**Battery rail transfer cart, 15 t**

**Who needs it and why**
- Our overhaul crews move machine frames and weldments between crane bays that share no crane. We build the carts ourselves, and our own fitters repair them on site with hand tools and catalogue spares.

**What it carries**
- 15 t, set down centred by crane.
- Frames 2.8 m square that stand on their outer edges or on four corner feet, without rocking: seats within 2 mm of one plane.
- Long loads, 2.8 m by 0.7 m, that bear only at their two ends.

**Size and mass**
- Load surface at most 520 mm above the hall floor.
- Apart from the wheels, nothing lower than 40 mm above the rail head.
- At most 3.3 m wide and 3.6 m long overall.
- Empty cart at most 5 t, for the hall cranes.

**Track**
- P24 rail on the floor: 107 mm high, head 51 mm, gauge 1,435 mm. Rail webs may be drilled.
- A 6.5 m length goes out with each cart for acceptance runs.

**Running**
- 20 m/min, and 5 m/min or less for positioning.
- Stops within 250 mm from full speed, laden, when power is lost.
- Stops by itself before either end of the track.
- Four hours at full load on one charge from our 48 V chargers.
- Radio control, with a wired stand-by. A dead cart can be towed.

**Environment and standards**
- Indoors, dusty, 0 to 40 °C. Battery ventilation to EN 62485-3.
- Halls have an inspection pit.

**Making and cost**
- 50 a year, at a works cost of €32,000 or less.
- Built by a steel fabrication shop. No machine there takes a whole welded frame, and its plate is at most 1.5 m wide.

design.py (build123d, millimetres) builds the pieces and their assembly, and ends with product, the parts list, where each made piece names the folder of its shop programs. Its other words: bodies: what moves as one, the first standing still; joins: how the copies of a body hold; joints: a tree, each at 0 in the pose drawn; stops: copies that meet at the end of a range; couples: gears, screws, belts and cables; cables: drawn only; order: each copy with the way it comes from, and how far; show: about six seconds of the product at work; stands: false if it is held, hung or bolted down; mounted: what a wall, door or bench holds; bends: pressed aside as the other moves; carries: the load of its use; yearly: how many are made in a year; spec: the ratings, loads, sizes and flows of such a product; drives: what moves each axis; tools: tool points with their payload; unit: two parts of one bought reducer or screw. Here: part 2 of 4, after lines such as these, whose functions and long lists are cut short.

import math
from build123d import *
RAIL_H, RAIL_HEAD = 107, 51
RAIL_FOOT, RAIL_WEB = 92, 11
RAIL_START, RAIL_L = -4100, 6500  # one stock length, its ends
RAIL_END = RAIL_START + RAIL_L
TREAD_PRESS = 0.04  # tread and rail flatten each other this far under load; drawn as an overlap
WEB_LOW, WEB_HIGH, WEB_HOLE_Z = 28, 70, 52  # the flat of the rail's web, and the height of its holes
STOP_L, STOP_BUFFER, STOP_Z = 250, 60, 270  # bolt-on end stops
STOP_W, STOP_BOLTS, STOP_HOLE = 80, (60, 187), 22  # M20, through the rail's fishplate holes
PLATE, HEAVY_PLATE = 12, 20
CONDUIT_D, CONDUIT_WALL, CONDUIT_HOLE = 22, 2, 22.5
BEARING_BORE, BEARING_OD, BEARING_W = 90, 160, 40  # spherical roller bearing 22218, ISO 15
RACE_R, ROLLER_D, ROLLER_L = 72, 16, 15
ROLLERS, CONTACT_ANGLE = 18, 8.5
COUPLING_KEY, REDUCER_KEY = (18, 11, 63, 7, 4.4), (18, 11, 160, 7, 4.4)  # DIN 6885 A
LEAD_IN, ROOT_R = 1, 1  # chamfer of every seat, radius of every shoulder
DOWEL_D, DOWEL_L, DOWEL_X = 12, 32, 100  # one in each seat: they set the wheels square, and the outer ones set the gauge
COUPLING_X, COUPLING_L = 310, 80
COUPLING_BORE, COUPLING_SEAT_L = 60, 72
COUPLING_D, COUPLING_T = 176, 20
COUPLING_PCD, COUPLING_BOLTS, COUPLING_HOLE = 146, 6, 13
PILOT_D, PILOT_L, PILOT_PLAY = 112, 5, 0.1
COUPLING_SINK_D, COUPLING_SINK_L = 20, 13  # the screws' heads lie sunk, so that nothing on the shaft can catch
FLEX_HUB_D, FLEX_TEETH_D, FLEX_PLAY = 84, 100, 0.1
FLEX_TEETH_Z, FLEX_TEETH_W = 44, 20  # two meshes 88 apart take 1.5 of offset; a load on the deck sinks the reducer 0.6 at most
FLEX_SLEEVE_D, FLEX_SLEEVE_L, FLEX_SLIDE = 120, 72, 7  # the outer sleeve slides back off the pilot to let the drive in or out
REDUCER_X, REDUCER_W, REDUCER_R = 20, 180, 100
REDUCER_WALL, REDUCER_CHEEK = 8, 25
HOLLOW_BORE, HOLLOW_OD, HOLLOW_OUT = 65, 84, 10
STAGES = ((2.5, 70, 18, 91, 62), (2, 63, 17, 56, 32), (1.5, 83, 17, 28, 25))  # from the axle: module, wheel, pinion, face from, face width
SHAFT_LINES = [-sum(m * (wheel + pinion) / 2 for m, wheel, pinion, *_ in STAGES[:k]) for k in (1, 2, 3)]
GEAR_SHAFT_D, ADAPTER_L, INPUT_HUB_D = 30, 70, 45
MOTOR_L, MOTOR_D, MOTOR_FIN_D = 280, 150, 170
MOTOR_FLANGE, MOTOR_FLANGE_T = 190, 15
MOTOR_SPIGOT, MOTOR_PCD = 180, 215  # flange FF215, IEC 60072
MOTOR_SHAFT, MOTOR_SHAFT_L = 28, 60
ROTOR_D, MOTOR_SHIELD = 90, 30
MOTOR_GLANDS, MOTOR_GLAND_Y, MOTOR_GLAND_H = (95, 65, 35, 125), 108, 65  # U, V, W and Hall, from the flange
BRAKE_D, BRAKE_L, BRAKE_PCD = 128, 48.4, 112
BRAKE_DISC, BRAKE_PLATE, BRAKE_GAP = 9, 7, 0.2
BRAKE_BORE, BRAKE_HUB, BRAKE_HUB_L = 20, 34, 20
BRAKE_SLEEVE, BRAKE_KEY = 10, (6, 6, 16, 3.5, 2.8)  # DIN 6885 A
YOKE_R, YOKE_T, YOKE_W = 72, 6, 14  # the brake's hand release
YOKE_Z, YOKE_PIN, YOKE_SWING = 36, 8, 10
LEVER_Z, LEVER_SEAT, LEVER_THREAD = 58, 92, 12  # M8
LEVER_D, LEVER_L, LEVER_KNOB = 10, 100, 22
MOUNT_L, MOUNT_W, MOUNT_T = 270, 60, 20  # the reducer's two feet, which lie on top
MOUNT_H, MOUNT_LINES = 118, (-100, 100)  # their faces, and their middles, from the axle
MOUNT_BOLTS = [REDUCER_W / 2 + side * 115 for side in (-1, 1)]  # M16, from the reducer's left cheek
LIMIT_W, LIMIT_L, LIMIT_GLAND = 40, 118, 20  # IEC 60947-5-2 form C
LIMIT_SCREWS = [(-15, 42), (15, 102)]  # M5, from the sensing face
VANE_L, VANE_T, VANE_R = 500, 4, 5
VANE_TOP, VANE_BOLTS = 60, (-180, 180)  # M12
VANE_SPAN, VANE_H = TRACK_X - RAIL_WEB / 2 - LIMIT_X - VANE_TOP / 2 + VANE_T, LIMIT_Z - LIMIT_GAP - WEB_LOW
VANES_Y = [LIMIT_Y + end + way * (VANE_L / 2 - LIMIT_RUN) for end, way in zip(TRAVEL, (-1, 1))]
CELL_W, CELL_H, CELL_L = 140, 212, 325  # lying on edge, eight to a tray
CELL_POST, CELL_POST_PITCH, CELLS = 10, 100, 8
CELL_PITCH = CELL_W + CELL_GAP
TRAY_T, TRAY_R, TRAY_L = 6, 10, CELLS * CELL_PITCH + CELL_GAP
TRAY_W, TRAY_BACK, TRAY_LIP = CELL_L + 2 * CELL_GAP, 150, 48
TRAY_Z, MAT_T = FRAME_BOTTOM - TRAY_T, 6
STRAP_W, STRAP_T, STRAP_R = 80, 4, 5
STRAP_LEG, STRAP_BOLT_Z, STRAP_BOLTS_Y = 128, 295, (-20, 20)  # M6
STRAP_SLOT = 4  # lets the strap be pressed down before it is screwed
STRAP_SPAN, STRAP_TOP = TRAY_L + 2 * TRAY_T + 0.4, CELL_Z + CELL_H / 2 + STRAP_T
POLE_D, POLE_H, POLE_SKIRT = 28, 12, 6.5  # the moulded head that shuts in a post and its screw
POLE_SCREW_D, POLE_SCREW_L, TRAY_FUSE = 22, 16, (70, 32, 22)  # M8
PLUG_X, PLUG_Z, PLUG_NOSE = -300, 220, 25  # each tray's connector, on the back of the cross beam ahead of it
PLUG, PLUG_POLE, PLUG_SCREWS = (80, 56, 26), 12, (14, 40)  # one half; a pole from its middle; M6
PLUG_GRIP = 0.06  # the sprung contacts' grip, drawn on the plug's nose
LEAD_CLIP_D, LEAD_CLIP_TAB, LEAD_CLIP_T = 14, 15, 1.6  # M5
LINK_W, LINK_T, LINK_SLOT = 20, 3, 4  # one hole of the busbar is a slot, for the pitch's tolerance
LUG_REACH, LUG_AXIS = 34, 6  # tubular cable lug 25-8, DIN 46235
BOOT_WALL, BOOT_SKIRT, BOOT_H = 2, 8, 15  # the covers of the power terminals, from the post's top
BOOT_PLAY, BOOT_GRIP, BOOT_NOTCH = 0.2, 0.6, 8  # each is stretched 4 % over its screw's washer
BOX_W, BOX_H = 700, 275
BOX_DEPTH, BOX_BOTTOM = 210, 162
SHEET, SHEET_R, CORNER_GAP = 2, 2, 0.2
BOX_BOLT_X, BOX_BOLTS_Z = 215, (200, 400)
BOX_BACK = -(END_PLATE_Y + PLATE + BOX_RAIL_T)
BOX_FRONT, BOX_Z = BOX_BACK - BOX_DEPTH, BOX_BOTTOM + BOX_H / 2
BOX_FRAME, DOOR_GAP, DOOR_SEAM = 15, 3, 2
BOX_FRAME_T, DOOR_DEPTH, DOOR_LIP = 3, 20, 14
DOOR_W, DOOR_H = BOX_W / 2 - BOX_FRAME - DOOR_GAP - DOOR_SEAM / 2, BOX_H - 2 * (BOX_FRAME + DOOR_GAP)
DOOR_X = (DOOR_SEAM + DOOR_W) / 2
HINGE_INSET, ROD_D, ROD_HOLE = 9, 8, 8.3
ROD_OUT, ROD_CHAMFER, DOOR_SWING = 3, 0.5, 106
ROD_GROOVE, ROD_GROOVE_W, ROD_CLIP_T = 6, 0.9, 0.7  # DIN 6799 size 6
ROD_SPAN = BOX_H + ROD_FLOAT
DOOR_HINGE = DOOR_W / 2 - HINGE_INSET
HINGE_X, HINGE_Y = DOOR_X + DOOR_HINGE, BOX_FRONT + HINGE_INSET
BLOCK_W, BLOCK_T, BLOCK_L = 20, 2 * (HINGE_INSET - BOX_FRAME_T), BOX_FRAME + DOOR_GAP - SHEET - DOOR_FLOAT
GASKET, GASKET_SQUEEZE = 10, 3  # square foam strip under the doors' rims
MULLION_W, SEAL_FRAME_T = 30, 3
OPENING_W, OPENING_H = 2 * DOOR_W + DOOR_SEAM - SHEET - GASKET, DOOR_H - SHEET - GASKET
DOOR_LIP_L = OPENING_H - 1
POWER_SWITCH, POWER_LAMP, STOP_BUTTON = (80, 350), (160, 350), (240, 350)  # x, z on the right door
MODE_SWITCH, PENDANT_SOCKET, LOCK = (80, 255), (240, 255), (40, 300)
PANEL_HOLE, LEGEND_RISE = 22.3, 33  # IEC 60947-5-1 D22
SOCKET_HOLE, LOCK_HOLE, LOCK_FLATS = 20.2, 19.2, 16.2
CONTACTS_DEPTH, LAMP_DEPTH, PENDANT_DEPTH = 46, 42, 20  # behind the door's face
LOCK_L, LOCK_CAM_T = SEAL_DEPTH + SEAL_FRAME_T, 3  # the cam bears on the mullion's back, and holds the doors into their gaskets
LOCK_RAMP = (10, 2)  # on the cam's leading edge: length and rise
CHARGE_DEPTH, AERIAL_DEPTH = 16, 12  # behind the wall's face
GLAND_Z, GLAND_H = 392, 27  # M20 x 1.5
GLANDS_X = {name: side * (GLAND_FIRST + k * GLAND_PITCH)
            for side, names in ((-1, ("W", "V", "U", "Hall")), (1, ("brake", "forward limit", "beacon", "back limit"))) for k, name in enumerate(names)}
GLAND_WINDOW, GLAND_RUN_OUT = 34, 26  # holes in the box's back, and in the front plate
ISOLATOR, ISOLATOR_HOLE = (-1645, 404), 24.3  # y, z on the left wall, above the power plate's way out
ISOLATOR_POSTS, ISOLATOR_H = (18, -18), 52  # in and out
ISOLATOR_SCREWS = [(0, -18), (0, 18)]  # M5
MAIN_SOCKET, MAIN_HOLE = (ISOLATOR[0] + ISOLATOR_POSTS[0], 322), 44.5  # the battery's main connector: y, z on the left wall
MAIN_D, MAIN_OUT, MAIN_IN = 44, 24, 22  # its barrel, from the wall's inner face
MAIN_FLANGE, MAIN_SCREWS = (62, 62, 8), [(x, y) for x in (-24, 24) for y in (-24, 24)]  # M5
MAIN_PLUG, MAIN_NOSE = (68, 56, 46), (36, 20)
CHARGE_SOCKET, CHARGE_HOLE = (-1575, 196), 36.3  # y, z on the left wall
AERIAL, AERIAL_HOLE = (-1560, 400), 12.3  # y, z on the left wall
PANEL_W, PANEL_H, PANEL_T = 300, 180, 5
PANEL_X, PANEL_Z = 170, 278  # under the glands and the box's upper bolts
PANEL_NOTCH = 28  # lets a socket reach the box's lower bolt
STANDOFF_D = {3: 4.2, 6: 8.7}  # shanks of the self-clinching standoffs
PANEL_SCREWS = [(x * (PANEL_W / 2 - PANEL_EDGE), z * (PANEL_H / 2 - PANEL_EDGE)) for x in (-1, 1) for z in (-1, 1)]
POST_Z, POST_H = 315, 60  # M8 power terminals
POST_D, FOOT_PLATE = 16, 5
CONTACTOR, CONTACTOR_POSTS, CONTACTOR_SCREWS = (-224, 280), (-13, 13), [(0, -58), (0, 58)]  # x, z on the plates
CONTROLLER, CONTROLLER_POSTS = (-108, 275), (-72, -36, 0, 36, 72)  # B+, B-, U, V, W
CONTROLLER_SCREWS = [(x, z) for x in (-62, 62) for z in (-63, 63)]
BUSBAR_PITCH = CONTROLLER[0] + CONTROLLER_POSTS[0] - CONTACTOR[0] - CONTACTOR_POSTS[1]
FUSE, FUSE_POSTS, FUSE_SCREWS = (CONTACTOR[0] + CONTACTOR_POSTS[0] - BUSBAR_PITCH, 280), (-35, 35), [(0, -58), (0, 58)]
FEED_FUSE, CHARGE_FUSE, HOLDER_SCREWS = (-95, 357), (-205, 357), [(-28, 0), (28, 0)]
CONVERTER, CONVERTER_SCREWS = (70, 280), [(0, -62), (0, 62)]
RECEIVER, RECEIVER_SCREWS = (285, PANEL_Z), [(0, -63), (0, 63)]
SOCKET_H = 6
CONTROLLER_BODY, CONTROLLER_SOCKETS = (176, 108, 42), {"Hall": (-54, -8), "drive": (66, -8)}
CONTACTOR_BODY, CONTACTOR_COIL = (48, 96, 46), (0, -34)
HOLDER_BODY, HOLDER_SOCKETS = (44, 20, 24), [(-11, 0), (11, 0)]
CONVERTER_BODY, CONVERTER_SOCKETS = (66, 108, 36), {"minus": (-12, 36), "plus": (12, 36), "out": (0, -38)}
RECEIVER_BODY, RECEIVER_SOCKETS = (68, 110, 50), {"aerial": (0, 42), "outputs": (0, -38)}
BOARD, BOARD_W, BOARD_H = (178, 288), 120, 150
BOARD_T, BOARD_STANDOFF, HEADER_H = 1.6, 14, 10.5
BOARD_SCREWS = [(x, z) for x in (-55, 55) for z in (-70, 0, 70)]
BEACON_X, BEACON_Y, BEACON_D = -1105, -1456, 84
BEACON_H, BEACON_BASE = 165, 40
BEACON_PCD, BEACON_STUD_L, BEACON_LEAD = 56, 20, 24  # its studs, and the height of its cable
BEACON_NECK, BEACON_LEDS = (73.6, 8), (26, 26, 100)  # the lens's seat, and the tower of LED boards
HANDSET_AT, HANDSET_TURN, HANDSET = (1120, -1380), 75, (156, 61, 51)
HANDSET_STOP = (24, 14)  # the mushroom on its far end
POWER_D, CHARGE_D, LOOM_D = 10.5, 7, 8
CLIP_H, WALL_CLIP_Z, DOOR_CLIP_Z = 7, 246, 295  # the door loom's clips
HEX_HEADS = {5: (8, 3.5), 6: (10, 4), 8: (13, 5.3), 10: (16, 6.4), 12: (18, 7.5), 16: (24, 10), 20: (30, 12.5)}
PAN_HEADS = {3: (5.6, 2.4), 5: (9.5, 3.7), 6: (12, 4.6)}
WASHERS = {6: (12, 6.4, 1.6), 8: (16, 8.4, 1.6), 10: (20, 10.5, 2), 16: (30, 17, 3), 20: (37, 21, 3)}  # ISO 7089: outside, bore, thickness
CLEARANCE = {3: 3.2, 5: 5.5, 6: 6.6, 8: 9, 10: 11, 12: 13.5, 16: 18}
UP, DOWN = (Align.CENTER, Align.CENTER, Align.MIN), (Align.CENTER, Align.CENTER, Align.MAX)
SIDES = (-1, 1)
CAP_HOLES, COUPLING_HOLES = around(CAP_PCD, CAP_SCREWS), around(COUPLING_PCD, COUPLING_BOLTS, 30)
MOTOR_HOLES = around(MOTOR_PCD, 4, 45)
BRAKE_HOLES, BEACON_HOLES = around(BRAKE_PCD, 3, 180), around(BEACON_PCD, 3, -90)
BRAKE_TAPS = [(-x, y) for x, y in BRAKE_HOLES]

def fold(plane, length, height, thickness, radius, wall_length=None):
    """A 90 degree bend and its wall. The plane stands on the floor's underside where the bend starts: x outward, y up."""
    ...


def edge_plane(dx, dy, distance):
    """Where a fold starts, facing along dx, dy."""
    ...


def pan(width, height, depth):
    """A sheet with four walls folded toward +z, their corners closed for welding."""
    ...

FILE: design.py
def make_battery_strap():
    """Keeps the cells from jumping off their mat"""
    legs = [fold(edge_plane(s, 0, STRAP_SPAN / 2 - STRAP_R), STRAP_W, STRAP_LEG, STRAP_T, STRAP_R) for s in SIDES]
    with BuildPart() as strap:
        Box(STRAP_SPAN - 2 * STRAP_R, STRAP_W, STRAP_T, align=UP)
        add(legs)
        with BuildSketch(Plane.YZ):
            with Locations(*[(y, STRAP_TOP - STRAP_BOLT_Z) for y in STRAP_BOLTS_Y]):
                SlotCenterToCenter(STRAP_SLOT, CLEARANCE[6], rotation=90)
        extrude(amount=STRAP_SPAN, both=True, mode=Mode.SUBTRACT)
    return strap.part


def make_battery_mat():
    with BuildPart() as mat:
        Box(TRAY_L - 2 * TRAY_R, TRAY_W - 2 * TRAY_R, MAT_T, align=UP)
    return mat.part


def make_limit_vane():
    """Its leg at -x lies on the rail's web, and its top runs under a limit switch"""
    outer = VANE_R + VANE_T
    legs = [fold(edge_plane(s, 0, VANE_SPAN / 2 - outer), VANE_L, height, VANE_T, VANE_R) for s, height in zip(SIDES, (WEB_HIGH - WEB_LOW, VANE_H - outer))]
    top = fold(Plane(origin=(VANE_SPAN / 2 - VANE_T, 0, VANE_H - outer), x_dir=(0, 0, 1), z_dir=(0, 1, 0)), VANE_L, VANE_TOP, VANE_T, VANE_R)
    with BuildPart() as vane:
        Box(VANE_SPAN - 2 * outer, VANE_L, VANE_T, align=UP)
        add([*legs, top])
        with BuildSketch(Plane.YZ):
            with Locations(*[(y, WEB_HOLE_Z - WEB_LOW) for y in VANE_BOLTS]):
                Circle(CLEARANCE[12] / 2)
        extrude(amount=-VANE_SPAN, mode=Mode.SUBTRACT)
    return vane.part


def make_busbar():
    with BuildPart() as link:
        with BuildSketch():
            SlotCenterToCenter(BUSBAR_PITCH, LINK_W)
            with Locations((-BUSBAR_PITCH / 2, 0)):
                Circle(CLEARANCE[8] / 2, mode=Mode.SUBTRACT)
            with Locations((BUSBAR_PITCH / 2, 0)):
                SlotCenterToCenter(LINK_SLOT, CLEARANCE[8], mode=Mode.SUBTRACT)
        extrude(amount=LINK_T)
    return link.part


# Holes as (x, y, diameter): in the box's back, seen from the front; in its left wall, as height and depth
BOX_BACK_HOLES = [*[(x, GLAND_Z - BOX_Z, GLAND_WINDOW) for x in GLANDS_X.values()],
                  *[(s * BOX_BOLT_X, z - BOX_Z, CLEARANCE[10]) for s in SIDES for z in BOX_BOLTS_Z]]
BOX_STANDOFFS = [(s * PANEL_X + x, PANEL_Z + z - BOX_Z, STANDOFF_D[6]) for s in SIDES for x, z in PANEL_SCREWS]
BOX_WALL_HOLES = [(z - BOX_Z, BOX_BACK - y, d) for (y, z), d in (
    (ISOLATOR, ISOLATOR_HOLE), (MAIN_SOCKET, MAIN_HOLE), (CHARGE_SOCKET, CHARGE_HOLE), (AERIAL, AERIAL_HOLE),
    *[((y + dy, z + dz), CLEARANCE[5]) for (y, z), screws in ((ISOLATOR, ISOLATOR_SCREWS), (MAIN_SOCKET, MAIN_SCREWS)) for dy, dz in screws])]


def make_control_box():
    shell = pan(BOX_W, BOX_H, BOX_DEPTH - BOX_FRAME_T)
    with BuildPart() as box:
        add(shell)
        for plane, holes in ((Plane.XY, BOX_BACK_HOLES + BOX_STANDOFFS), (Plane.YZ.offset(-BOX_W / 2), BOX_WALL_HOLES)):
            with BuildSketch(plane):
                for x, y, d in holes:
                    with Locations((x, y)):
                        Circle(d / 2)
            extrude(amount=SHEET, mode=Mode.SUBTRACT)
        with BuildSketch(Plane.XZ):
            with Locations(*[(s * HINGE_X, BOX_BACK - HINGE_Y) for s in SIDES]):
                Circle(ROD_HOLE / 2)
        extrude(amount=BOX_H, both=True, mode=Mode.SUBTRACT)
    return box.part


def make_box_frame():
    with BuildPart() as frame:
        with BuildSketch():
            RectangleRounded(BOX_W, BOX_H, 1)
            RectangleRounded(BOX_W - 2 * BOX_FRAME, BOX_H - 2 * BOX_FRAME, 2, mode=Mode.SUBTRACT)
        extrude(amount=BOX_FRAME_T)
    return frame.part


def make_seal_frame():
    """Welded in all round behind the doors, it carries their gasket; the lock's cam turns in behind its mullion"""
    with BuildPart() as frame:
        with BuildSketch():
            Rectangle(BOX_W - 2 * SHEET, BOX_H - 2 * SHEET)
            with GridLocations((OPENING_W + MULLION_W) / 2, 0, 2, 1):
                RectangleRounded((OPENING_W - MULLION_W) / 2, OPENING_H, 2, mode=Mode.SUBTRACT)
        extrude(amount=SEAL_FRAME_T)
    return frame.part


def on_door(x, z):
    """A place on the right door in the door's own x and y; a door is drawn from inside."""
    return DOOR_X - x, z - BOX_Z


def door_face_holes():
    with BuildSketch() as holes:
        with Locations(*[on_door(*p) for p in (POWER_SWITCH, POWER_LAMP, STOP_BUTTON, MODE_SWITCH)]):
            Circle(PANEL_HOLE / 2)
        with Locations(on_door(*PENDANT_SOCKET)):
            Circle(SOCKET_HOLE / 2)
        with Locations(on_door(*LOCK)):
            Circle(LOCK_HOLE / 2)
            with GridLocations(0, LOCK_FLATS + 4, 1, 2):
                Rectangle(LOCK_HOLE, 4, mode=Mode.SUBTRACT)  # flats keep the barrel from turning
    return holes.sketch


def make_right_door():
    shell, holes = pan(DOOR_W, DOOR_H, DOOR_DEPTH), door_face_holes()
    with BuildPart() as door:
        add(shell)
        extrude(holes, amount=SHEET, mode=Mode.SUBTRACT)
        with BuildSketch(Plane.XZ):
            with Locations((-DOOR_HINGE, HINGE_INSET)):
                Circle(ROD_HOLE / 2)
        extrude(amount=DOOR_H, both=True, mode=Mode.SUBTRACT)
    return door.part


def make_left_door():
    """Its lip lies behind the right door, so that one lock holds both and a foam strip shuts their seam."""
    shell = pan(DOOR_W, DOOR_H, DOOR_DEPTH)
    lip = fold(Plane(origin=(SHEET - DOOR_W / 2, 0, DOOR_DEPTH), x_dir=(0, 0, 1), z_dir=(0, -1, 0)), DOOR_LIP_L, SHEET + DOOR_LIP, SHEET, SHEET_R)
    with BuildPart() as door:
        add(shell)
        add(lip)
        with BuildSketch(Plane.XZ):
            with Locations((DOOR_HINGE, HINGE_INSET)):
                Circle(ROD_HOLE / 2)
        extrude(amount=DOOR_H, both=True, mode=Mode.SUBTRACT)
    return door.part


def make_hinge_block():
    """Welded into a corner of the box, it holds the rod close to the door"""
    with BuildPart() as block:
        Box(BLOCK_W, BLOCK_T, BLOCK_L, align=UP)
        Hole(ROD_HOLE / 2)
    return block.part


def make_hinge_rod():
    with BuildPart() as rod:
        Cylinder(ROD_D / 2, ROD_SPAN + 2 * ROD_OUT)
        chamfer(rod.edges().filter_by(GeomType.CIRCLE), ROD_CHAMFER)
        with BuildSketch(Plane.XZ):
            with Locations((ROD_GROOVE / 2, ROD_SPAN / 2), (ROD_GROOVE / 2, -ROD_SPAN / 2 - ROD_GROOVE_W)):
                Rectangle(ROD_D, ROD_GROOVE_W, align=Align.MIN)
        revolve(axis=Axis.Z, mode=Mode.SUBTRACT)
    return rod.part


def on_panel(side, *units):
    """Screw holes of units, as x and y on the left or right mounting plate."""
    return [(x + dx - side * PANEL_X, z + dz - PANEL_Z) for (x, z), screws in units for dx, dz in screws]


POWER_PANEL_TAPS = on_panel(-1, (FUSE, FUSE_SCREWS), (CONTACTOR, CONTACTOR_SCREWS), (CONTROLLER, CONTROLLER_SCREWS), (FEED_FUSE, HOLDER_SCREWS), (CHARGE_FUSE, HOLDER_SCREWS))
CONTROL_PANEL_TAPS = on_panel(1, (CONVERTER, CONVERTER_SCREWS), (RECEIVER, RECEIVER_SCREWS))
CONTROL_PANEL_STANDOFFS = on_panel(1, (BOARD, BOARD_SCREWS))


def mounting_plate(side, taps, standoffs=()):
    """Each goes in before its door is hung, and stays in when the box is unbolted; the units on it are changed through the open door"""
    with BuildPart() as plate:
        with BuildSketch():
            RectangleRounded(PANEL_W, PANEL_H, 3)
            with Locations((side * (BOX_BOLT_X - PANEL_X), -PANEL_H / 2)):
                SlotCenterToCenter(2 * (BOX_BOLTS_Z[0] - PANEL_Z) + PANEL_H, PANEL_NOTCH, rotation=90, mode=Mode.SUBTRACT)
            for points, d in ((PANEL_SCREWS, CLEARANCE[6]), (taps, 5), (standoffs, STANDOFF_D[3])):  # taps: M5
                for point in points:
                    with Locations(point):
                        Circle(d / 2, mode=Mode.SUBTRACT)
        extrude(amount=PANEL_T)
    return plate.part


def make_power_plate():
    return mounting_plate(-1, POWER_PANEL_TAPS)


def make_control_plate():
    return mounting_plate(1, CONTROL_PANEL_TAPS, CONTROL_PANEL_STANDOFFS)


def make_relay_board():
    with BuildPart() as board:
        with BuildSketch():
            Rectangle(BOARD_W, BOARD_H)
            with Locations(*BOARD_SCREWS):
                Circle(CLEARANCE[3] / 2, mode=Mode.SUBTRACT)
        extrude(amount=BOARD_T)
    return board.part


# ---------------------------------------------------------------- bought: track and running gear

def rail_section():
    half = [(RAIL_FOOT / 2, 0), (RAIL_FOOT / 2, 8), (RAIL_WEB / 2, 19), (RAIL_WEB / 2, RAIL_H - 28), (RAIL_HEAD / 2, RAIL_H - 23), (RAIL_HEAD / 2, RAIL_H + TREAD_PRESS)]
    with BuildSketch() as section:
        Polygon(*half, *[(-x, y) for x, y in reversed(half)], align=None)
        fillet(section.vertices().group_by(Axis.Y)[-1], 10)
        fillet([v for v in section.vertices() if abs(abs(v.X) - RAIL_WEB / 2) < 0.01], 6)
    return section.sketch


def make_rail():
    """Both rails are drilled alike, and laid opposite ways round; each uses one pair of the vane holes"""
    section = rail_section()
    with BuildPart() as rail:
        extrude(section, amount=RAIL_L)
        with BuildSketch(Plane.ZY):
            with Locations(*[(z, WEB_HOLE_Z) for bolt in STOP_BOLTS for z in (bolt, RAIL_L - bolt)]):
                Circle(STOP_HOLE / 2)
            with Locations(*[(z + bolt, WEB_HOLE_Z) for z in (RAIL_END - VANES_Y[0], VANES_Y[1] - RAIL_START) for bolt in VANE_BOLTS]):
                Circle(CLEARANCE[12] / 2)
        extrude(amount=RAIL_WEB, both=True, mode=Mode.SUBTRACT)
    return rail.part


def make_end_stop():
    """The cart comes from +z. Two bolts through the rail's web draw its cheeks in under the head; these are drawn as one with it"""
    section, top = rail_section(), STOP_Z + 60
    with BuildPart() as stop:
        with Locations((0, WEB_LOW, 0)):
            Box(STOP_W, RAIL_H + 18 - WEB_LOW, STOP_L, align=(Align.CENTER, Align.MIN, Align.MIN))
        with Locations((0, RAIL_H, STOP_L)):
            Box(120, top - RAIL_H, 16, align=(Align.CENTER, Align.MIN, Align.MAX))
        with BuildSketch(Plane.ZY):
            Polygon((0, RAIL_H), (STOP_L, RAIL_H), (STOP_L, top), (STOP_L - 30, top), (0, RAIL_H + 18), align=None)
        extrude(amount=8, both=True)
        with BuildSketch(Plane.ZY):
            with Locations(*[(z, WEB_HOLE_Z) for z in STOP_BOLTS]):
                Circle(STOP_HOLE / 2)
        extrude(amount=STOP_W, both=True, mode=Mode.SUBTRACT)
        extrude(section, amount=STOP_L, mode=Mode.SUBTRACT)
    return stop.part


def make_stop_buffer():
    with BuildPart() as buffer:
        Cylinder(50, STOP_BUFFER, align=UP)
        fillet(buffer.edges().group_by(Axis.Z)[-1], 12)
    return buffer.part


def make_bearing_outer_ring():
    with BuildPart() as ring:
        Cylinder(BEARING_OD / 2, BEARING_W)
        chamfer(ring.edges().filter_by(GeomType.CIRCLE), 2)
        Sphere(RACE_R, mode=Mode.SUBTRACT)
    return ring.part


def make_bearing_inner_ring():
    """Its two rows of rollers are drawn as one with it"""
    pitch = RACE_R - ROLLER_D / 2 - 0.45
    with BuildPart() as ring:
        Cylinder(pitch - ROLLER_D / 2 + 1.5, BEARING_W - 8)
        Cylinder(52, BEARING_W)
        Hole(BEARING_BORE / 2)
        chamfer([e for e in ring.edges().filter_by(GeomType.CIRCLE) if abs(e.radius - BEARING_BORE / 2) < 0.01], 1.5)
        for side in SIDES:
            with PolarLocations(0.001, ROLLERS, start_angle=side * 90 / ROLLERS):
                with Locations(Rotation(0, -side * CONTACT_ANGLE, 0) * Pos(pitch, 0, 0)):
                    Cylinder(ROLLER_D / 2, ROLLER_L)
    return ring.part


def make_circlip(groove, thickness, width, lug):
    """DIN 471, sprung into its groove."""
    inner = groove / 2
    with BuildPart() as clip:
        with BuildSketch():
            with Locations((0, 0.2 * width)):
                Circle(inner + 0.8 * width)
            with Locations((0, -inner - lug)):
                RectangleRounded(3 * width, 2 * lug, 2, align=(Align.CENTER, Align.MIN))  # lugs
            Circle(inner, mode=Mode.SUBTRACT)
            Rectangle(width, groove, align=(Align.CENTER, Align.MAX), mode=Mode.SUBTRACT)
            with Locations((-width, -inner - width / 2), (width, -inner - width / 2)):
                Circle(1.5, mode=Mode.SUBTRACT)
        extrude(amount=thickness)
    return clip.part


def make_shaft_seal(shaft_d, bore, width):
    """DIN 3760 A; the open side faces +z."""
    r, h = shaft_d / 2, (bore - shaft_d) / 2
    case = [(0.93, 0), (1, 0.1), (1, 0.9), (0.93, 1), (0.72, 1), (0.72, 0.28)]
    lip = [(0.3, 0.28), (0.25, 0.42), (0.4, 0.6), (0.4, 0.75), (0.3, 0.95), (0.23, 0.95), (0, 0.72), (0.2, 0.28), (0.22, 0)]
    with BuildPart() as seal:
        with BuildSketch(Plane.XZ):
            Polygon(*[(r + a * h, b * width) for a, b in case], *[(r + a * width, b * width) for a, b in lip], align=None)
        revolve(axis=Axis.Z)
    return seal.part


def make_key(width, height, length, *_):
    with BuildPart() as key:
        with BuildSketch():
            SlotOverall(length, width)
        extrude(amount=height)
        chamfer(key.edges().group_by(Axis.Z)[0] + key.edges().group_by(Axis.Z)[-1], 0.5)
    return key.part


def make_coupling_hub():
    """Its crowned teeth are drawn as a plain ring"""
    with BuildPart() as hub:
        with Locations((0, 0, COUPLING_L)):
            Cylinder(FLEX_HUB_D / 2, COUPLING_SEAT_L, align=DOWN)
        with Locations((0, 0, FLEX_TEETH_Z)):
            Cylinder((FLEX_TEETH_D - FLEX_PLAY) / 2, FLEX_TEETH_W)
        Hole(COUPLING_BORE / 2)
        chamfer(hub.edges().group_by(Axis.Z)[-1], LEAD_IN)
        Box(COUPLING_BORE / 2 + COUPLING_KEY[4], COUPLING_KEY[0], 2 * COUPLING_L, align=(Align.MIN, Align.CENTER, Align.CENTER), mode=Mode.SUBTRACT)
    return hub.part


def sleeve(flange):
    """Without its teeth and its O-ring"""
    neck, lip = FLEX_HUB_D / 2 + 1, FLEX_SLEEVE_L - 8
    with BuildPart() as piece:
        with BuildSketch(Plane.XZ) as section:
            Polygon((FLEX_TEETH_D / 2, 0), (COUPLING_D / 2, 0), (COUPLING_D / 2, flange), (FLEX_SLEEVE_D / 2, flange), (FLEX_SLEEVE_D / 2, FLEX_SLEEVE_L),
                    (neck, FLEX_SLEEVE_L), (neck, lip), (FLEX_TEETH_D / 2, lip), align=None)
            chamfer(section.vertices().group_by(Axis.X)[-1] + section.vertices().group_by(Axis.Y)[-1], LEAD_IN)
        revolve(axis=Axis.Z)
    return piece.part


def make_coupling_sleeve():
    """The outer one, with the recess for the pilot."""
    flange = COUPLING_T + COUPLING_SINK_L
    blank = sleeve(flange)
    with BuildPart() as outer:
        add(blank)
        Cylinder(PILOT_D / 2, PILOT_L + 0.5, align=UP, mode=Mode.SUBTRACT)
        with Locations(*[(x, y, flange) for x, y in COUPLING_HOLES]):
            CounterBoreHole(COUPLING_HOLE / 2, COUPLING_SINK_D / 2, COUPLING_SINK_L)
    return outer.part


def make_inner_sleeve():
    blank = sleeve(COUPLING_T)
    with BuildPart() as inner:
        add(blank)
        Cylinder((PILOT_D - PILOT_PLAY) / 2, PILOT_L, align=DOWN)
        chamfer(inner.edges().group_by(Axis.Z)[0], LEAD_IN)
        Cylinder(FLEX_TEETH_D / 2, PILOT_L, align=DOWN, mode=Mode.SUBTRACT)
        with Locations(*COUPLING_HOLES):
            Hole(12 / 2)  # M12
    return inner.part


def make_dowel():
    """ISO 2338, m6."""
    with BuildPart() as dowel:
        Cylinder(DOWEL_D / 2, DOWEL_L, align=UP)
        chamfer(dowel.edges().filter_by(GeomType.CIRCLE), 1.2)
    return dowel.part


def make_grease_nipple():
    """DIN 71412 A, M10 x 1."""
    with BuildPart() as nipple:
        with BuildSketch(Plane.XZ):
            Polygon((1.25, -5.5), (5, -5.5), (5, 1), (3, 3), (2.45, 4.4), (2.45, 5.8), (3.25, 6.8), (3.25, 7.9), (1.6, 10.5), (0, 10.5), (0, 3), (1.25, 3), align=None)
        revolve(axis=Axis.Z)
        with BuildSketch():
            RegularPolygon(5.5, 6, major_radius=False)
            Circle(1.25, mode=Mode.SUBTRACT)
        extrude(amount=3)
    return nipple.part


def make_reducer_case():
    """Three helical stages side by side; z is the axle, the motor lies toward -z, and the feet toward +y."""
    reach, toe = SHAFT_LINES[-1], MOUNT_LINES[1] + MOUNT_W / 2
    with BuildPart() as case:
        with BuildSketch():
            with Locations((reach / 2, 0)):
                SlotCenterToCenter(-reach, 2 * REDUCER_R)
        extrude(amount=REDUCER_W)
        chamfer(case.edges().group_by(Axis.Z)[0] + case.edges().group_by(Axis.Z)[-1], 4)
        with Locations(*[(x, MOUNT_H - MOUNT_T / 2, REDUCER_W / 2) for x in MOUNT_LINES]):
            Box(MOUNT_W, MOUNT_T, MOUNT_L)
        with BuildSketch(Plane.XY.offset(4), Plane.XY.offset(REDUCER_W - REDUCER_CHEEK)):  # each cheek runs up to both feet
            Polygon((MOUNT_LINES[0], 0), (REDUCER_R, 0), (toe, MOUNT_H - MOUNT_T), (toe, MOUNT_H - 4), (MOUNT_LINES[0], MOUNT_H - 4), align=None)
        extrude(amount=REDUCER_CHEEK - 4)
        with BuildSketch(Plane.ZX.offset(MOUNT_H)):
            with Locations(*[(z, x) for x in MOUNT_LINES for z in MOUNT_BOLTS]):
                Circle(CLEARANCE[16] / 2)
        extrude(amount=-MOUNT_T, mode=Mode.SUBTRACT)
        with Locations((reach, 0)):
            Cylinder(70, ADAPTER_L, align=DOWN)
            with Locations((0, 0, -ADAPTER_L)):
                Box(MOTOR_FLANGE, MOTOR_FLANGE, 18, align=UP)
        with BuildSketch(Plane.XY.offset(REDUCER_W)):
            with Locations(*[(x, 0) for x in SHAFT_LINES[1:]]):
                Circle(34)  # bearing covers
        extrude(amount=5)
        with BuildSketch(Plane.XZ.offset(-REDUCER_R)):
            with Locations((SHAFT_LINES[1], REDUCER_W / 2)):
                RegularPolygon(12, 6)  # breather
        extrude(amount=-18)
        with BuildSketch(Plane.XY.offset(REDUCER_W)):
            with Locations((SHAFT_LINES[0] - 35, -75), (SHAFT_LINES[0] - 25, -15)):
                RegularPolygon(10, 6)  # drain and level plugs
        extrude(amount=8)
        with BuildSketch(Plane.XY.offset(REDUCER_CHEEK)):
            with Locations((reach / 2, 0)):
                SlotCenterToCenter(-reach, 2 * (REDUCER_R - REDUCER_WALL))
        extrude(amount=REDUCER_W - 2 * REDUCER_CHEEK, mode=Mode.SUBTRACT)
        Hole(HOLLOW_OD / 2 + 0.05)
        with Locations(*[(x, 0, REDUCER_W / 2) for x in SHAFT_LINES[:2]]):
            Cylinder(GEAR_SHAFT_D / 2 + 0.05, REDUCER_W - 12 + 0.2, mode=Mode.SUBTRACT)
        with Locations((reach, 0, -ADAPTER_L)):
            Cylinder(INPUT_HUB_D / 2 + 0.05, ADAPTER_L + REDUCER_CHEEK, align=UP, mode=Mode.SUBTRACT)
            Cylinder(MOTOR_SPIGOT / 2 + 0.02, 5, align=UP, mode=Mode.SUBTRACT)
            with Locations(*MOTOR_HOLES):
                Cylinder(12 / 2, 18, align=UP, mode=Mode.SUBTRACT)  # M12
    return case.part


def gear_blank(stage, pinion):
    """A gear of the bought reducer, without teeth, at its pitch circle"""
    module, wheel_teeth, pinion_teeth, start, width = STAGES[stage]
    with BuildPart() as blank:
        with Locations((0, 0, start)):
            Cylinder(module * (pinion_teeth if pinion else wheel_teeth) / 2 - 0.2, width, align=UP)
    return blank.part


def make_reducer_output():
    wheel = gear_blank(0, pinion=False)
    with BuildPart() as output:
        with Locations((0, 0, REDUCER_W / 2)):
            Cylinder(HOLLOW_OD / 2, REDUCER_W + 2 * HOLLOW_OUT)
            Cylinder(HOLLOW_OD / 2 + 1.5, REDUCER_W - 2 * REDUCER_CHEEK - 0.2)
        add(wheel)
        Hole(HOLLOW_BORE / 2)
        Box(REDUCER_KEY[0], HOLLOW_BORE / 2 + REDUCER_KEY[4], 4 * REDUCER_W, align=(Align.CENTER, Align.MIN, Align.CENTER), mode=Mode.SUBTRACT)
    return output.part


def make_reducer_shaft(stage):
    """The pinion of one stage, and the wheel of the one before it."""
    gears = [gear_blank(stage, pinion=True), gear_blank(stage + 1, pinion=False)]
    with BuildPart() as piece:
        with Locations((0, 0, REDUCER_W / 2)):
            Cylinder(GEAR_SHAFT_D / 2, REDUCER_W - 12)
        add(gears)
    return piece.part


def make_reducer_input():
    pinion = gear_blank(2, pinion=True)
    with BuildPart() as piece:
        with Locations((0, 0, 6 - ADAPTER_L)):
            Cylinder(INPUT_HUB_D / 2, ADAPTER_L + REDUCER_CHEEK - 6, align=UP)
            Cylinder(10, ADAPTER_L + REDUCER_CHEEK, align=UP)
            Cylinder(MOTOR_SHAFT / 2, MOTOR_SHAFT_L, align=UP, mode=Mode.SUBTRACT)
            Box(8, MOTOR_SHAFT / 2 + 3.3, MOTOR_SHAFT_L, align=(Align.CENTER, Align.MIN, Align.MIN), mode=Mode.SUBTRACT)
        add(pinion)
    return piece.part

def make_motor_stator():
    """The flange's face lies on z = 0, the body toward -z, the terminal box toward +x."""
    with BuildPart() as stator:
        with BuildSketch():
            RectangleRounded(MOTOR_FLANGE, MOTOR_FLANGE, 15)
            with Locations(*MOTOR_HOLES):
                Circle(CLEARANCE[12] / 2, mode=Mode.SUBTRACT)
        extrude(amount=-MOTOR_FLANGE_T)
        Cylinder(MOTOR_SPIGOT / 2, 4, align=UP)
        Cylinder(MOTOR_D / 2, MOTOR_L, align=DOWN)
        with Locations((0, 0, -MOTOR_L)):
            Cylinder(MOTOR_FIN_D / 2 - 3, MOTOR_SHIELD - 10, align=UP)
        with Locations((0, 0, -MOTOR_L / 2)):
            with PolarLocations(MOTOR_D / 2, 20, start_angle=9):
                Box(MOTOR_FIN_D - MOTOR_D, 4, MOTOR_L - 2 * MOTOR_SHIELD)
        with Locations((MOTOR_D / 2 - 20, 0, -sum(MOTOR_GLANDS) / len(MOTOR_GLANDS))):
            Box(75, 90, 122, align=(Align.MIN, Align.CENTER, Align.CENTER))
        with BuildSketch(Plane.XZ):
            with Locations(*[(MOTOR_GLAND_Y, -z) for z in MOTOR_GLANDS]):
                RegularPolygon(12, 6)  # glands
        extrude(amount=-MOTOR_GLAND_H)
        with Locations((0, 0, -MOTOR_L / 2)):
            Cylinder(ROTOR_D / 2 + 0.7, MOTOR_L - 2 * MOTOR_SHIELD, mode=Mode.SUBTRACT)
        Hole(15.05)
        with Locations(*[(x, y, -MOTOR_L) for x, y in BRAKE_TAPS]):
            Cylinder(6 / 2, 14, align=UP, mode=Mode.SUBTRACT)  # M6
    return stator.part


def make_motor_rotor():
    """With the keys of both shaft ends."""
    with BuildPart() as rotor:
        with Locations((0, 0, -MOTOR_L / 2)):
            Cylinder(15, MOTOR_L)
            Cylinder(20, MOTOR_L - 2 * MOTOR_SHIELD - 0.2)
            Cylinder(ROTOR_D / 2, MOTOR_L - 4 * MOTOR_SHIELD)
        Cylinder(MOTOR_SHAFT / 2, MOTOR_SHAFT_L, align=UP)
        with Locations((0, MOTOR_SHAFT / 2 - 0.5, MOTOR_SHAFT_L / 2 + 2)):
            Box(8, 7, 45)
        with Locations((0, 0, -MOTOR_L)):
            Cylinder(BRAKE_BORE / 2, BRAKE_HUB_L + 5, align=DOWN)
            with Locations((0, BRAKE_BORE / 2 - 0.5, -BRAKE_HUB_L / 2)):
                Box(*BRAKE_KEY[:3])
    return rotor.part


def make_brake_body():
    coil = BRAKE_DISC + BRAKE_PLATE + BRAKE_GAP
    with BuildPart() as body:
        with Locations((0, 0, coil)):
            Cylinder(BRAKE_D / 2, BRAKE_L - coil, align=UP)
        chamfer(body.edges().group_by(Axis.Z)[-1], 1.5)
        Hole(BRAKE_HUB / 2 + 0.5)
        with Locations(*BRAKE_HOLES):
            Cylinder(BRAKE_SLEEVE / 2, coil, align=UP)
            Hole(3.2)
        with Locations(*[(0, s * BRAKE_D / 2, YOKE_Z) for s in SIDES]):
            Cylinder(YOKE_PIN / 2 + 0.05, 2 * YOKE_PIN + 0.4, rotation=(90, 0, 0), mode=Mode.SUBTRACT)
    return body.part


def make_brake_yoke():
    """Held away from the motor, it draws the plate off the disc; let go, the brake's springs pull it back. Its pull rods aren't drawn"""
    outside = YOKE_R + YOKE_T
    with BuildPart() as yoke:
        with BuildSketch(Plane.XY.offset(YOKE_Z)):
            Circle(outside)
            Circle(YOKE_R, mode=Mode.SUBTRACT)
            with Locations((-YOKE_W / 2, 0)):
                Rectangle(outside, 2 * outside, align=(Align.MAX, Align.CENTER), mode=Mode.SUBTRACT)
        extrude(amount=YOKE_W / 2, both=True)
        for s in SIDES:
            with BuildSketch(Plane.XZ.offset(s * (YOKE_R + 1))):
                with Locations((0, YOKE_Z)):
                    Circle(YOKE_PIN / 2)
            extrude(amount=s * (BRAKE_D / 2 - YOKE_PIN - YOKE_R - 1))
        with BuildSketch(Plane.YZ.offset(YOKE_R)):
            with Locations((0, (YOKE_Z + LEVER_Z) / 2)):
                SlotCenterToCenter(LEVER_Z - YOKE_Z, YOKE_W, rotation=90)
        extrude(amount=YOKE_T)
        with Locations(Plane.YZ.offset(LEVER_SEAT)):
            with Locations((0, LEVER_Z)):
                Cylinder(YOKE_W / 2, LEVER_SEAT - YOKE_R, align=DOWN)
                Hole(8 / 2, LEVER_THREAD + 3)  # M8
    return yoke.part


def make_brake_lever():
    with BuildPart() as lever:
        Cylinder(8 / 2, LEVER_THREAD, align=DOWN)  # M8
        Cylinder(LEVER_D / 2, LEVER_L, align=UP)
        with Locations((0, 0, LEVER_L)):
            Sphere(LEVER_KNOB / 2)
    return lever.part


def make_brake_plate():
    with BuildPart() as plate:
        with BuildSketch(Plane.XY.offset(BRAKE_DISC)):
            Circle(BRAKE_D / 2 - 0.5)
            Circle(BRAKE_HUB / 2 + 0.5, mode=Mode.SUBTRACT)
            with Locations(*BRAKE_HOLES):
                Circle(BRAKE_SLEEVE / 2 + 0.2, mode=Mode.SUBTRACT)
        extrude(amount=BRAKE_PLATE)
    return plate.part


def make_brake_disc():
    with BuildPart() as disc:
        Cylinder((BRAKE_PCD - BRAKE_SLEEVE) / 2 - 1, BRAKE_DISC, align=UP)
        Cylinder(BRAKE_HUB / 2, BRAKE_HUB_L, align=UP)
        Hole(BRAKE_BORE / 2)
        Box(BRAKE_KEY[0], BRAKE_BORE / 2 + BRAKE_KEY[4], BRAKE_HUB_L, align=(Align.CENTER, Align.MIN, Align.MIN), mode=Mode.SUBTRACT)
    return disc.part


# ---------------------------------------------------------------- bought: electrics

def make_cell():
    with BuildPart() as cell:
        with BuildSketch():
            RectangleRounded(CELL_H, CELL_W, 5)
        extrude(amount=CELL_L)
        with Locations((0, 0, CELL_L)):
            Cylinder(14, 6, align=UP)  # valve
            with Locations((CELL_POST_PITCH / 2, 0)):
                Cylinder(17, 3, align=UP)  # collar of the plus post
            with GridLocations(CELL_POST_PITCH, 0, 2, 1):
                Cylinder(10, CELL_POST, align=UP)
                with Locations((0, 0, CELL_POST)):
                    Hole(8 / 2, 16)  # M8
    return cell.part


def insulated(poles, body):
    """A body between moulded heads: each has a skirt round its post, a copper eye on it, and a well that the screw's head shuts."""
    with BuildPart() as piece:
        add(body)
        with Locations(*[(x, 0, -POLE_SKIRT) for x in poles]):
            Cylinder(POLE_D / 2, POLE_SKIRT + POLE_H, align=UP)
            Cylinder(10.2, POLE_SKIRT, align=UP, mode=Mode.SUBTRACT)
        with Locations(*[(x, 0, POLE_H) for x in poles]):
            CounterBoreHole(CLEARANCE[8] / 2, POLE_SCREW_D / 2 + 0.2, POLE_H - LINK_T)
    return piece.part


def jacket(start, end):
    with BuildPart() as piece:
        with BuildSketch(Plane.YZ.offset(start)):
            with Locations((0, LUG_AXIS)):
                Circle(LUG_AXIS - 0.5)
        extrude(amount=end - start)
    return piece.part


def make_cell_link():
    return insulated([s * CELL_PITCH / 2 for s in SIDES], jacket(-CELL_PITCH / 2, CELL_PITCH / 2))


def make_battery_lug():
    return insulated([0], jacket(0, LUG_REACH))


def make_tray_fuse():
    """Takes the place of a tray's middle link."""
    link = make_cell_link()
    with BuildPart() as fuse:
        add(link)
        with Locations((0, 0, -POLE_SKIRT / 2)):
            Box(*TRAY_FUSE, align=UP)
    return fuse.part


def make_pole_screw():
    """Its head is moulded over with plastic."""
    with BuildPart() as screw:
        Cylinder(POLE_SCREW_D / 2, POLE_H - LINK_T, align=UP)
        with BuildSketch(Plane.XY.offset(POLE_H - LINK_T)):
            RegularPolygon(17 / 2, 6, major_radius=False)
        extrude(amount=7)
        Cylinder(8 / 2, POLE_SCREW_L, align=DOWN)  # M8
    return screw.part


def plug_nose(grip=0):
    """Its cut corner lets it in one way round only."""
    with BuildSketch(Plane.YZ.offset(PLUG[0] - PLUG_NOSE)) as nose:
        with Locations((0, PLUG[2] / 2)):
            Rectangle(PLUG[1] - 8 + grip, PLUG[2] - 8 + grip)
        chamfer(nose.vertices().group_by(Axis.X)[0].sort_by(Axis.Y)[-1], 5)
    return nose.sketch


def make_battery_socket():
    """Its leads leave at x = 0; the shrouded contacts aren't drawn"""
    nose = plug_nose()
    with BuildPart() as socket:
        Box(*PLUG, align=(Align.MIN, Align.CENTER, Align.MIN))
        fillet(socket.edges().filter_by(Axis.X), 3)
        extrude(nose, amount=PLUG_NOSE, mode=Mode.SUBTRACT)
        with Locations(*[(x, 0) for x in PLUG_SCREWS]):
            Hole(CLEARANCE[6] / 2)
    return socket.part


def make_battery_plug():
    nose = plug_nose(PLUG_GRIP)
    with BuildPart() as plug:
        with Locations((PLUG[0], 0, 1)):
            Box(PLUG[0] - PLUG_NOSE, PLUG[1], PLUG[2] - 2, align=(Align.MIN, Align.CENTER, Align.MIN))
        fillet(plug.edges().filter_by(Axis.X), 3)
        extrude(nose, amount=PLUG_NOSE)
    return plug.part


def main_nose(grip=0):
    """Its flat lets it in one way round only."""
    with BuildSketch(Plane.XY.offset(-MAIN_OUT)) as nose:
        Circle((MAIN_NOSE[0] + grip) / 2)
        with Locations((MAIN_NOSE[0] / 2, 0)):
            Rectangle(8 - grip, MAIN_NOSE[0], mode=Mode.SUBTRACT)
    return nose.sketch


def make_main_socket():
    """The wall's inner face lies on z = 0, the barrel goes out toward -z; the shrouded contacts aren't drawn"""
    nose = main_nose()
    with BuildPart() as socket:
        with BuildSketch():
            RectangleRounded(*MAIN_FLANGE[:2], 6)
        extrude(amount=MAIN_FLANGE[2])
        with Locations((0, 0, -MAIN_OUT)):
            Cylinder(MAIN_D / 2, MAIN_OUT + MAIN_IN, align=UP)
        extrude(nose, amount=MAIN_NOSE[1], mode=Mode.SUBTRACT)
        chamfer(socket.edges().group_by(Axis.Z)[0], LEAD_IN)
        with Locations(*MAIN_SCREWS):
            Hole(5 / 2)  # M5
    return socket.part


def make_main_plug():
    """Its leads leave toward +x."""
    nose = main_nose(PLUG_GRIP)
    with BuildPart() as plug:
        with Locations((0, 0, -MAIN_OUT)):
            Box(*MAIN_PLUG, align=DOWN)
        fillet(plug.edges().filter_by(Axis.Z), 8)
        with BuildSketch(Plane.YZ):  # the handle
            with Locations((0, -MAIN_OUT - MAIN_PLUG[2])):
                RectangleRounded(MAIN_PLUG[1] - 2, 50, 10)
                RectangleRounded(MAIN_PLUG[1] - 14, 38, 4, mode=Mode.SUBTRACT)
        extrude(amount=7, both=True)
        extrude(nose, amount=MAIN_NOSE[1])
    return plug.part


def make_lead_clip():
    """Its screw goes through the origin, and its lead runs along x."""
    with BuildPart() as clip:
        with BuildSketch(Plane.YZ):
            with Locations((-LEAD_CLIP_TAB, 0)):
                Rectangle(LEAD_CLIP_TAB + 7, LEAD_CLIP_T, align=Align.MIN)
            with Locations((-LEAD_CLIP_TAB, LEAD_CLIP_D / 2 + 0.2)):
                Circle(LEAD_CLIP_D / 2)
                Circle(POWER_D / 2 + 0.1, mode=Mode.SUBTRACT)
        extrude(amount=6, both=True)
        Hole(CLEARANCE[5] / 2)
    return clip.part


def make_limit_switch():
    """Its sensing face lies on y = 0, its back on z = 0."""
    with BuildPart() as switch:
        Box(LIMIT_W, LIMIT_L, LIMIT_W, align=(Align.CENTER, Align.MIN, Align.MIN))
        chamfer(switch.edges().group_by(Axis.Y)[0], 2)
        with BuildSketch(Plane.XZ.offset(-LIMIT_L)):
            with Locations((0, LIMIT_W / 2)):
                RegularPolygon(12, 6)  # gland
        extrude(amount=-LIMIT_GLAND)
        with Locations(*LIMIT_SCREWS):
            Hole(CLEARANCE[5] / 2)
    return switch.part


def make_cable_lug():
    with BuildPart() as lug:
        with BuildSketch():
            with Locations((0, 5)):
                SlotOverall(28, 18, rotation=90)
            Circle(4.2, mode=Mode.SUBTRACT)
        extrude(amount=LINK_T)
        with BuildSketch(Plane.XZ.offset(-LUG_REACH)):
            with Locations((0, LUG_AXIS)):
                Circle(LUG_AXIS - 0.5)
        extrude(amount=LUG_REACH - 14)
    return lug.part


def hood(outline, screws):
    """A cover over bare copper of that outline: open toward the post, and tight on each screw's washer."""
    with BuildPart() as cover:
        with BuildSketch(Plane.XY.offset(-BOOT_SKIRT)):
            add(outline)
            offset(amount=BOOT_PLAY + BOOT_WALL)
        extrude(amount=BOOT_SKIRT + BOOT_H)
        fillet(cover.edges().group_by(Axis.Z)[-1], BOOT_WALL)
        with BuildSketch(Plane.XY.offset(-BOOT_SKIRT)):
            add(outline)
            offset(amount=BOOT_PLAY)
        extrude(amount=BOOT_SKIRT + LINK_T, mode=Mode.SUBTRACT)
        with Locations(*screws):
            Cylinder((WASHERS[8][0] - BOOT_GRIP) / 2, BOOT_H - BOOT_WALL, align=UP, mode=Mode.SUBTRACT)
    return cover.part


def make_terminal_boot():
    with BuildSketch() as tongue:
        with Locations((0, 5)):
            SlotOverall(28, 18, rotation=90)
    cover, bore = hood(tongue.sketch, [(0, 0)]), 2 * (LUG_AXIS - 0.5 + BOOT_PLAY)
    with BuildPart() as boot:
        add(cover)
        with Locations((0, LUG_REACH, -BOOT_SKIRT)):  # the sleeve over the lug's barrel
            Box(bore + 2 * BOOT_WALL, LUG_REACH - 17, BOOT_SKIRT + BOOT_H - 1, align=(Align.CENTER, Align.MAX, Align.MIN))
            Box(bore, LUG_REACH - 13, BOOT_SKIRT + LUG_AXIS + bore / 2, align=(Align.CENTER, Align.MAX, Align.MIN), mode=Mode.SUBTRACT)
        with BuildSketch(Plane.XY.offset(-BOOT_SKIRT)):
            add(tongue.sketch)
            offset(amount=BOOT_PLAY)
        extrude(amount=BOOT_SKIRT + LINK_T, mode=Mode.SUBTRACT)
    return boot.part


def make_busbar_cover():
    with BuildSketch() as bar:
        SlotCenterToCenter(BUSBAR_PITCH, LINK_W)
    cover = hood(bar.sketch, [(s * BUSBAR_PITCH / 2, 0) for s in SIDES])
    with BuildPart() as notched:
        add(cover)
        with Locations(*[(BUSBAR_PITCH / 2, s * (LINK_W / 2 + BOOT_WALL), -BOOT_SKIRT) for s in SIDES]):  # ways for thin leads
            Box(BOOT_NOTCH, 2 * BOOT_WALL, BOOT_SKIRT + (LINK_T + BOOT_NOTCH) / 2, align=UP, mode=Mode.SUBTRACT)
    return notched.part


def unit(foot, body, screws, posts=(), sockets=()):
    """A bought unit on a mounting plate: foot and body, screw holes, M8 power terminals and sockets for keyed plugs."""
    with BuildPart() as piece:
        with BuildSketch():
            RectangleRounded(*foot, 4)
            with Locations(*screws):
                Circle(CLEARANCE[5] / 2, mode=Mode.SUBTRACT)
        extrude(amount=FOOT_PLATE)
        with BuildSketch():
            RectangleRounded(*body[:2], 3)
        extrude(amount=body[2])
        chamfer(piece.edges().group_by(Axis.Z)[-1], 2)
        for point in posts:
            with Locations(point):
                Cylinder(POST_D / 2, POST_H, align=UP)
                with Locations((0, 0, POST_H)):
                    Hole(8 / 2, 16)  # M8
        for point in sockets:
            with Locations((*point, body[2])):
                Box(18, 12, SOCKET_H, align=UP)
    return piece.part


def make_controller():
    return unit((176, 140), CONTROLLER_BODY, CONTROLLER_SCREWS, [(x, POST_Z - CONTROLLER[1]) for x in CONTROLLER_POSTS], CONTROLLER_SOCKETS.values())


def make_contactor():
    return unit((48, 130), CONTACTOR_BODY, CONTACTOR_SCREWS, [(x, POST_Z - CONTACTOR[1]) for x in CONTACTOR_POSTS], [CONTACTOR_COIL])


def make_main_fuse():
    holder = unit((36, 130), (36, 98, 40), FUSE_SCREWS, [(0, z) for z in FUSE_POSTS])
    with BuildPart() as fuse:
        add(holder)
        Box(22, 34, 54, align=UP)  # the link's body
    return fuse.part


def make_fuse_holder():
    return unit((70, 20), HOLDER_BODY, HOLDER_SCREWS, sockets=HOLDER_SOCKETS)


def make_converter():
    return unit((66, 138), CONVERTER_BODY, CONVERTER_SCREWS, sockets=CONVERTER_SOCKETS.values())


def make_receiver():
    return unit((68, 140), RECEIVER_BODY, RECEIVER_SCREWS, sockets=RECEIVER_SOCKETS.values())


def make_isolator():
    """The wall's inner face lies on z = 0, the neck goes out toward -z."""
    with BuildPart() as switch:
        with BuildSketch():
            RectangleRounded(62, 50, 6)
        extrude(amount=ISOLATOR_H - 12)
        Cylinder(12, 16, align=DOWN)
        with Locations((0, 0, -16)):
            Cylinder(6.05, 14, align=UP, mode=Mode.SUBTRACT)
        with Locations(*ISOLATOR_SCREWS):
            Cylinder(5 / 2, 12, align=UP, mode=Mode.SUBTRACT)  # M5
        with Locations(*[(x, 0) for x in ISOLATOR_POSTS]):
            Cylinder(POST_D / 2, ISOLATOR_H, align=UP)
            with Locations((0, 0, ISOLATOR_H)):
                Hole(8 / 2, 16)  # M8
    return switch.part


def make_isolator_key():
    with BuildPart() as key:
        with Locations((0, 0, -2)):
            Cylinder(6, 16, align=DOWN)
        with BuildSketch(Plane.XY.offset(-18)):
            SlotOverall(52, 12, rotation=90)
        extrude(amount=-14)
    return key.part


def panel_socket(thread, flange, front, back):
    """A round socket with its cap on: the panel's front lies on z = 0."""
    with BuildPart() as socket:
        Cylinder(flange / 2, 3, align=UP)
        Cylinder(flange / 2 - 1.5, front, align=UP)
        fillet(socket.edges().group_by(Axis.Z)[-1], 2)
        Cylinder(thread / 2, back, align=DOWN)
    return socket.part


def make_pendant_socket():
    return panel_socket(20, 32, 22, PENDANT_DEPTH)


def make_charge_socket():
    return panel_socket(36, 50, 26, CHARGE_DEPTH)


def make_aerial():
    return panel_socket(12, 36, 20, AERIAL_DEPTH)


def make_panel_nut(thread, across, height):
    with BuildPart() as nut:
        with BuildSketch():
            RegularPolygon(across / 2, 6, major_radius=False)
            Circle(thread / 2, mode=Mode.SUBTRACT)
        extrude(amount=height)
    return nut.part


def make_ring_nut():
    """The fixing ring of a 22 mm panel device."""
    with BuildPart() as nut:
        with BuildSketch():
            Circle(14.5)
            Circle(11, mode=Mode.SUBTRACT)
            with PolarLocations(14.8, 12):
                Circle(1.2, mode=Mode.SUBTRACT)
        extrude(amount=5)
    return nut.part


def make_switch_head():
    """Bezel and barrel of a 22 mm panel device."""
    with BuildPart() as head:
        Cylinder(15, 10, align=UP)
        chamfer(head.edges().group_by(Axis.Z)[-1], 1.5)
        Cylinder(11, 14, align=DOWN)
        with Locations((0, 0, 10)):
            Hole(9.1, 12)
    return head.part


def make_contact_blocks(count=2):
    with BuildPart() as contacts:
        with Locations((0, 0, -14)):
            Box(30, 30, 6, align=DOWN)
            with GridLocations(10, 0, count, 1):
                Box(9.7, 38, CONTACTS_DEPTH - 14, align=DOWN)
        with Locations((0, 0, -CONTACTS_DEPTH)):
            with GridLocations(10, 28, count, 2):
                Cylinder(3.2, 2, align=UP, mode=Mode.SUBTRACT)  # terminal screws
    return contacts.part


def make_stop_mushroom():
    with BuildPart() as head:
        with Locations((0, 0, 20)):
            Cylinder(20, 19, align=UP)
        fillet(head.edges().group_by(Axis.Z)[-1], 9)
        with Locations((0, 0, 3)):
            Cylinder(9, 20, align=UP)
    return head.part


def make_selector_handle():
    with BuildPart() as handle:
        with Locations((0, 0, -1.9)):
            Cylinder(9, 12.4, align=UP)
        with BuildSketch(Plane.XY.offset(10.3)):
            RectangleRounded(8, 27, 3.5, rotation=45)
        extrude(amount=14.7)
        fillet(handle.edges().group_by(Axis.Z)[-1], 0.8)
    return handle.part


def make_lamp_body():
    with BuildPart() as body:
        Cylinder(14.5, 3, align=UP)
        Cylinder(11, LAMP_DEPTH, align=DOWN)
    return body.part


def make_lamp_lens():
    with BuildPart() as lens:
        with Locations((0, 0, 3)):
            Cylinder(13.5, 9, align=UP)
        fillet(lens.edges().group_by(Axis.Z)[-1], 3.6)
    return lens.part


def make_legend_plate():
    with BuildPart() as plate:
        with BuildSketch():
            RectangleRounded(28, 16, 1.5)
        extrude(amount=1)
    return plate.part


def make_lock_barrel():
    with BuildPart() as barrel:
        Cylinder(9.5, LOCK_L - 0.2, align=DOWN)
        Box(19, 16, 2 * LOCK_L, mode=Mode.INTERSECT)
        Cylinder(11.5, 2.5, align=UP)
        chamfer(barrel.edges().group_by(Axis.Z)[-1], 1)
        Hole(6.55)
    return barrel.part


def make_lock_plug():
    """With its wing handle, which turns only with the key in."""
    with BuildPart() as plug:
        with Locations((0, 0, 2.6)):
            Cylinder(6.5, LOCK_L + 2.6, align=DOWN)
        with BuildSketch(Plane.XY.offset(2.6)):
            SlotOverall(48, 8, rotation=90)
        extrude(amount=10)
        with Locations((0, 0, 12.6)):
            Box(2, 7, 9, align=DOWN, mode=Mode.SUBTRACT)  # keyway
        with Locations((0, 0, -LOCK_L)):
            Box(8, 8, LOCK_CAM_T, align=DOWN)  # drives the cam
            with Locations((0, 0, -LOCK_CAM_T)):
                Cylinder(5 / 2, 10, align=UP, mode=Mode.SUBTRACT)  # M5
    return plug.part


def make_lock_cam():
    run, rise = LOCK_RAMP
    with BuildPart() as cam:
        with BuildSketch(Plane.XY.offset(-LOCK_L)):
            with Locations((0, 16)):
                SlotOverall(48, 16, rotation=90)
            Rectangle(8.1, 8.1, mode=Mode.SUBTRACT)
        extrude(amount=-LOCK_CAM_T)
        with BuildSketch(Plane.XZ.offset(-16)):
            with Locations((-8, -LOCK_L)):
                Polygon((0, 0), (0, -rise), (run, 0), align=None)
        extrude(amount=-24, mode=Mode.SUBTRACT)
    return cam.part


def make_foam_strip(length, thickness):
    """Drawn free, so that the doors' rims stand in it"""
    with BuildPart() as strip:
        Box(length, GASKET, thickness, align=UP)
    return strip.part


def make_gland():
    with BuildPart() as gland:
        with Locations((0, 0, 17)):
            Cylinder(11.5, GLAND_H - 17, align=UP)
        fillet(gland.edges().group_by(Axis.Z)[-1], 4)
        Cylinder(10.6, 17, align=UP)
        Cylinder(10, 9, align=DOWN)
        for z, height in ((0, 6.5), (10, 9)):
            with BuildSketch(Plane.XY.offset(z)):
                RegularPolygon(12.5, 6, major_radius=False)
            extrude(amount=height)
        Hole(6.5)
    return gland.part


def make_grommet():
    with BuildPart() as grommet:
        Cylinder(15, PLATE + 6)
        with BuildSketch(Plane.XY.offset(-PLATE / 2)):
            Circle(16)
            Circle(CONDUIT_HOLE / 2, mode=Mode.SUBTRACT)
        extrude(amount=PLATE, mode=Mode.SUBTRACT)
        Cylinder(13.5, PLATE + 6, mode=Mode.INTERSECT)
        Hole(7.5)
    return grommet.part


def make_conduit_bush():
    """Its ribs, 0.6 larger than the bore, are drawn squeezed flat"""
    with BuildPart() as bush:
        Cylinder(CONDUIT_D / 2 - 0.5, 3, align=UP)
        Cylinder(CONDUIT_D / 2 - CONDUIT_WALL, 10, align=DOWN)
        Hole(7.5)
        fillet(bush.edges().group_by(Axis.Z)[-1], 1)
    return bush.part


def make_loom_clip():
    with BuildPart() as clip:
        Box(20, 20, 2.5, align=UP)
        with Locations((0, 0, CLIP_H)):
            Cylinder(LOOM_D / 2 + 2, 10, rotation=(90, 0, 0))
            Cylinder(LOOM_D / 2 + 0.2, 10, rotation=(90, 0, 0), mode=Mode.SUBTRACT)
    return clip.part


def make_beacon_base():
    with BuildPart() as base:
        Cylinder(BEACON_D / 2, BEACON_BASE, align=UP)
        chamfer(base.edges().group_by(Axis.Z)[-1], 2)
        with Locations((0, 0, BEACON_BASE)):
            Cylinder(BEACON_NECK[0] / 2, BEACON_NECK[1], align=UP)
            Box(*BEACON_LEDS, align=UP)
        with Locations(*BEACON_HOLES):
            Cylinder(5 / 2, BEACON_STUD_L, align=DOWN)  # M5
    return base.part


def make_beacon_lens():
    with BuildPart() as lens:
        with BuildSketch(Plane.XZ) as section:
            Polygon((0, BEACON_H - 3), (35, BEACON_H - 3), (37, BEACON_BASE), (40, BEACON_BASE), (38, BEACON_H), (0, BEACON_H), align=None)
            fillet([v for v in section.vertices() if v.X > 1 and v.Y > BEACON_H - 4], 14)
            with Locations(*[(40 - 2 * z / (BEACON_H - BEACON_BASE), BEACON_BASE + z) for z in range(12, 109, 12)]):
                Circle(1.2)  # lens rings
        revolve(axis=Axis.Z)
    return lens.part


def make_handset():
    with BuildPart() as handset:
        Box(*HANDSET, align=UP)
        fillet(handset.edges(), 9)
    return handset.part


def make_handset_keys():
    with BuildPart() as keys:
        with BuildSketch(Plane.XY.offset(HANDSET[2])):
            RectangleRounded(HANDSET[0] - 36, HANDSET[1] - 20, 5)
        extrude(amount=1)
        with Locations((0, 0, HANDSET[2])):
            with GridLocations(28, 20, 4, 2):
                Cylinder(7, 4, align=UP)
    return keys.part


def make_handset_stop():
    d, height = HANDSET_STOP
    with BuildPart() as mushroom:
        Cylinder(d / 3, height / 2, align=UP)
        with Locations((0, 0, height)):
            Cylinder(d / 2, height / 2, align=DOWN)
        fillet(mushroom.edges().group_by(Axis.Z)[-1], 4)
    return mushroom.part


# ---------------------------------------------------------------- bought: fasteners

def make_bolt(d, length):
    across, head = HEX_HEADS[d]
    with BuildPart() as bolt:
        with BuildSketch():
            RegularPolygon(across / 2, 6, major_radius=False)
        extrude(amount=head)
        Cylinder(d / 2, length, align=DOWN)
        chamfer(bolt.edges().group_by(Axis.Z)[0], 0.6)
    return bolt.part


def make_pan_screw(d, length):
    head, height = PAN_HEADS[d]
    with BuildPart() as screw:
        Cylinder(head / 2, height, align=UP)
        fillet(screw.edges().group_by(Axis.Z)[-1], height / 2)
        with Locations((0, 0, height)):
            Box(d, d / 5, height, mode=Mode.SUBTRACT)
            Box(d / 5, d, height, mode=Mode.SUBTRACT)
        Cylinder(d / 2, length, align=DOWN)
    return screw.part
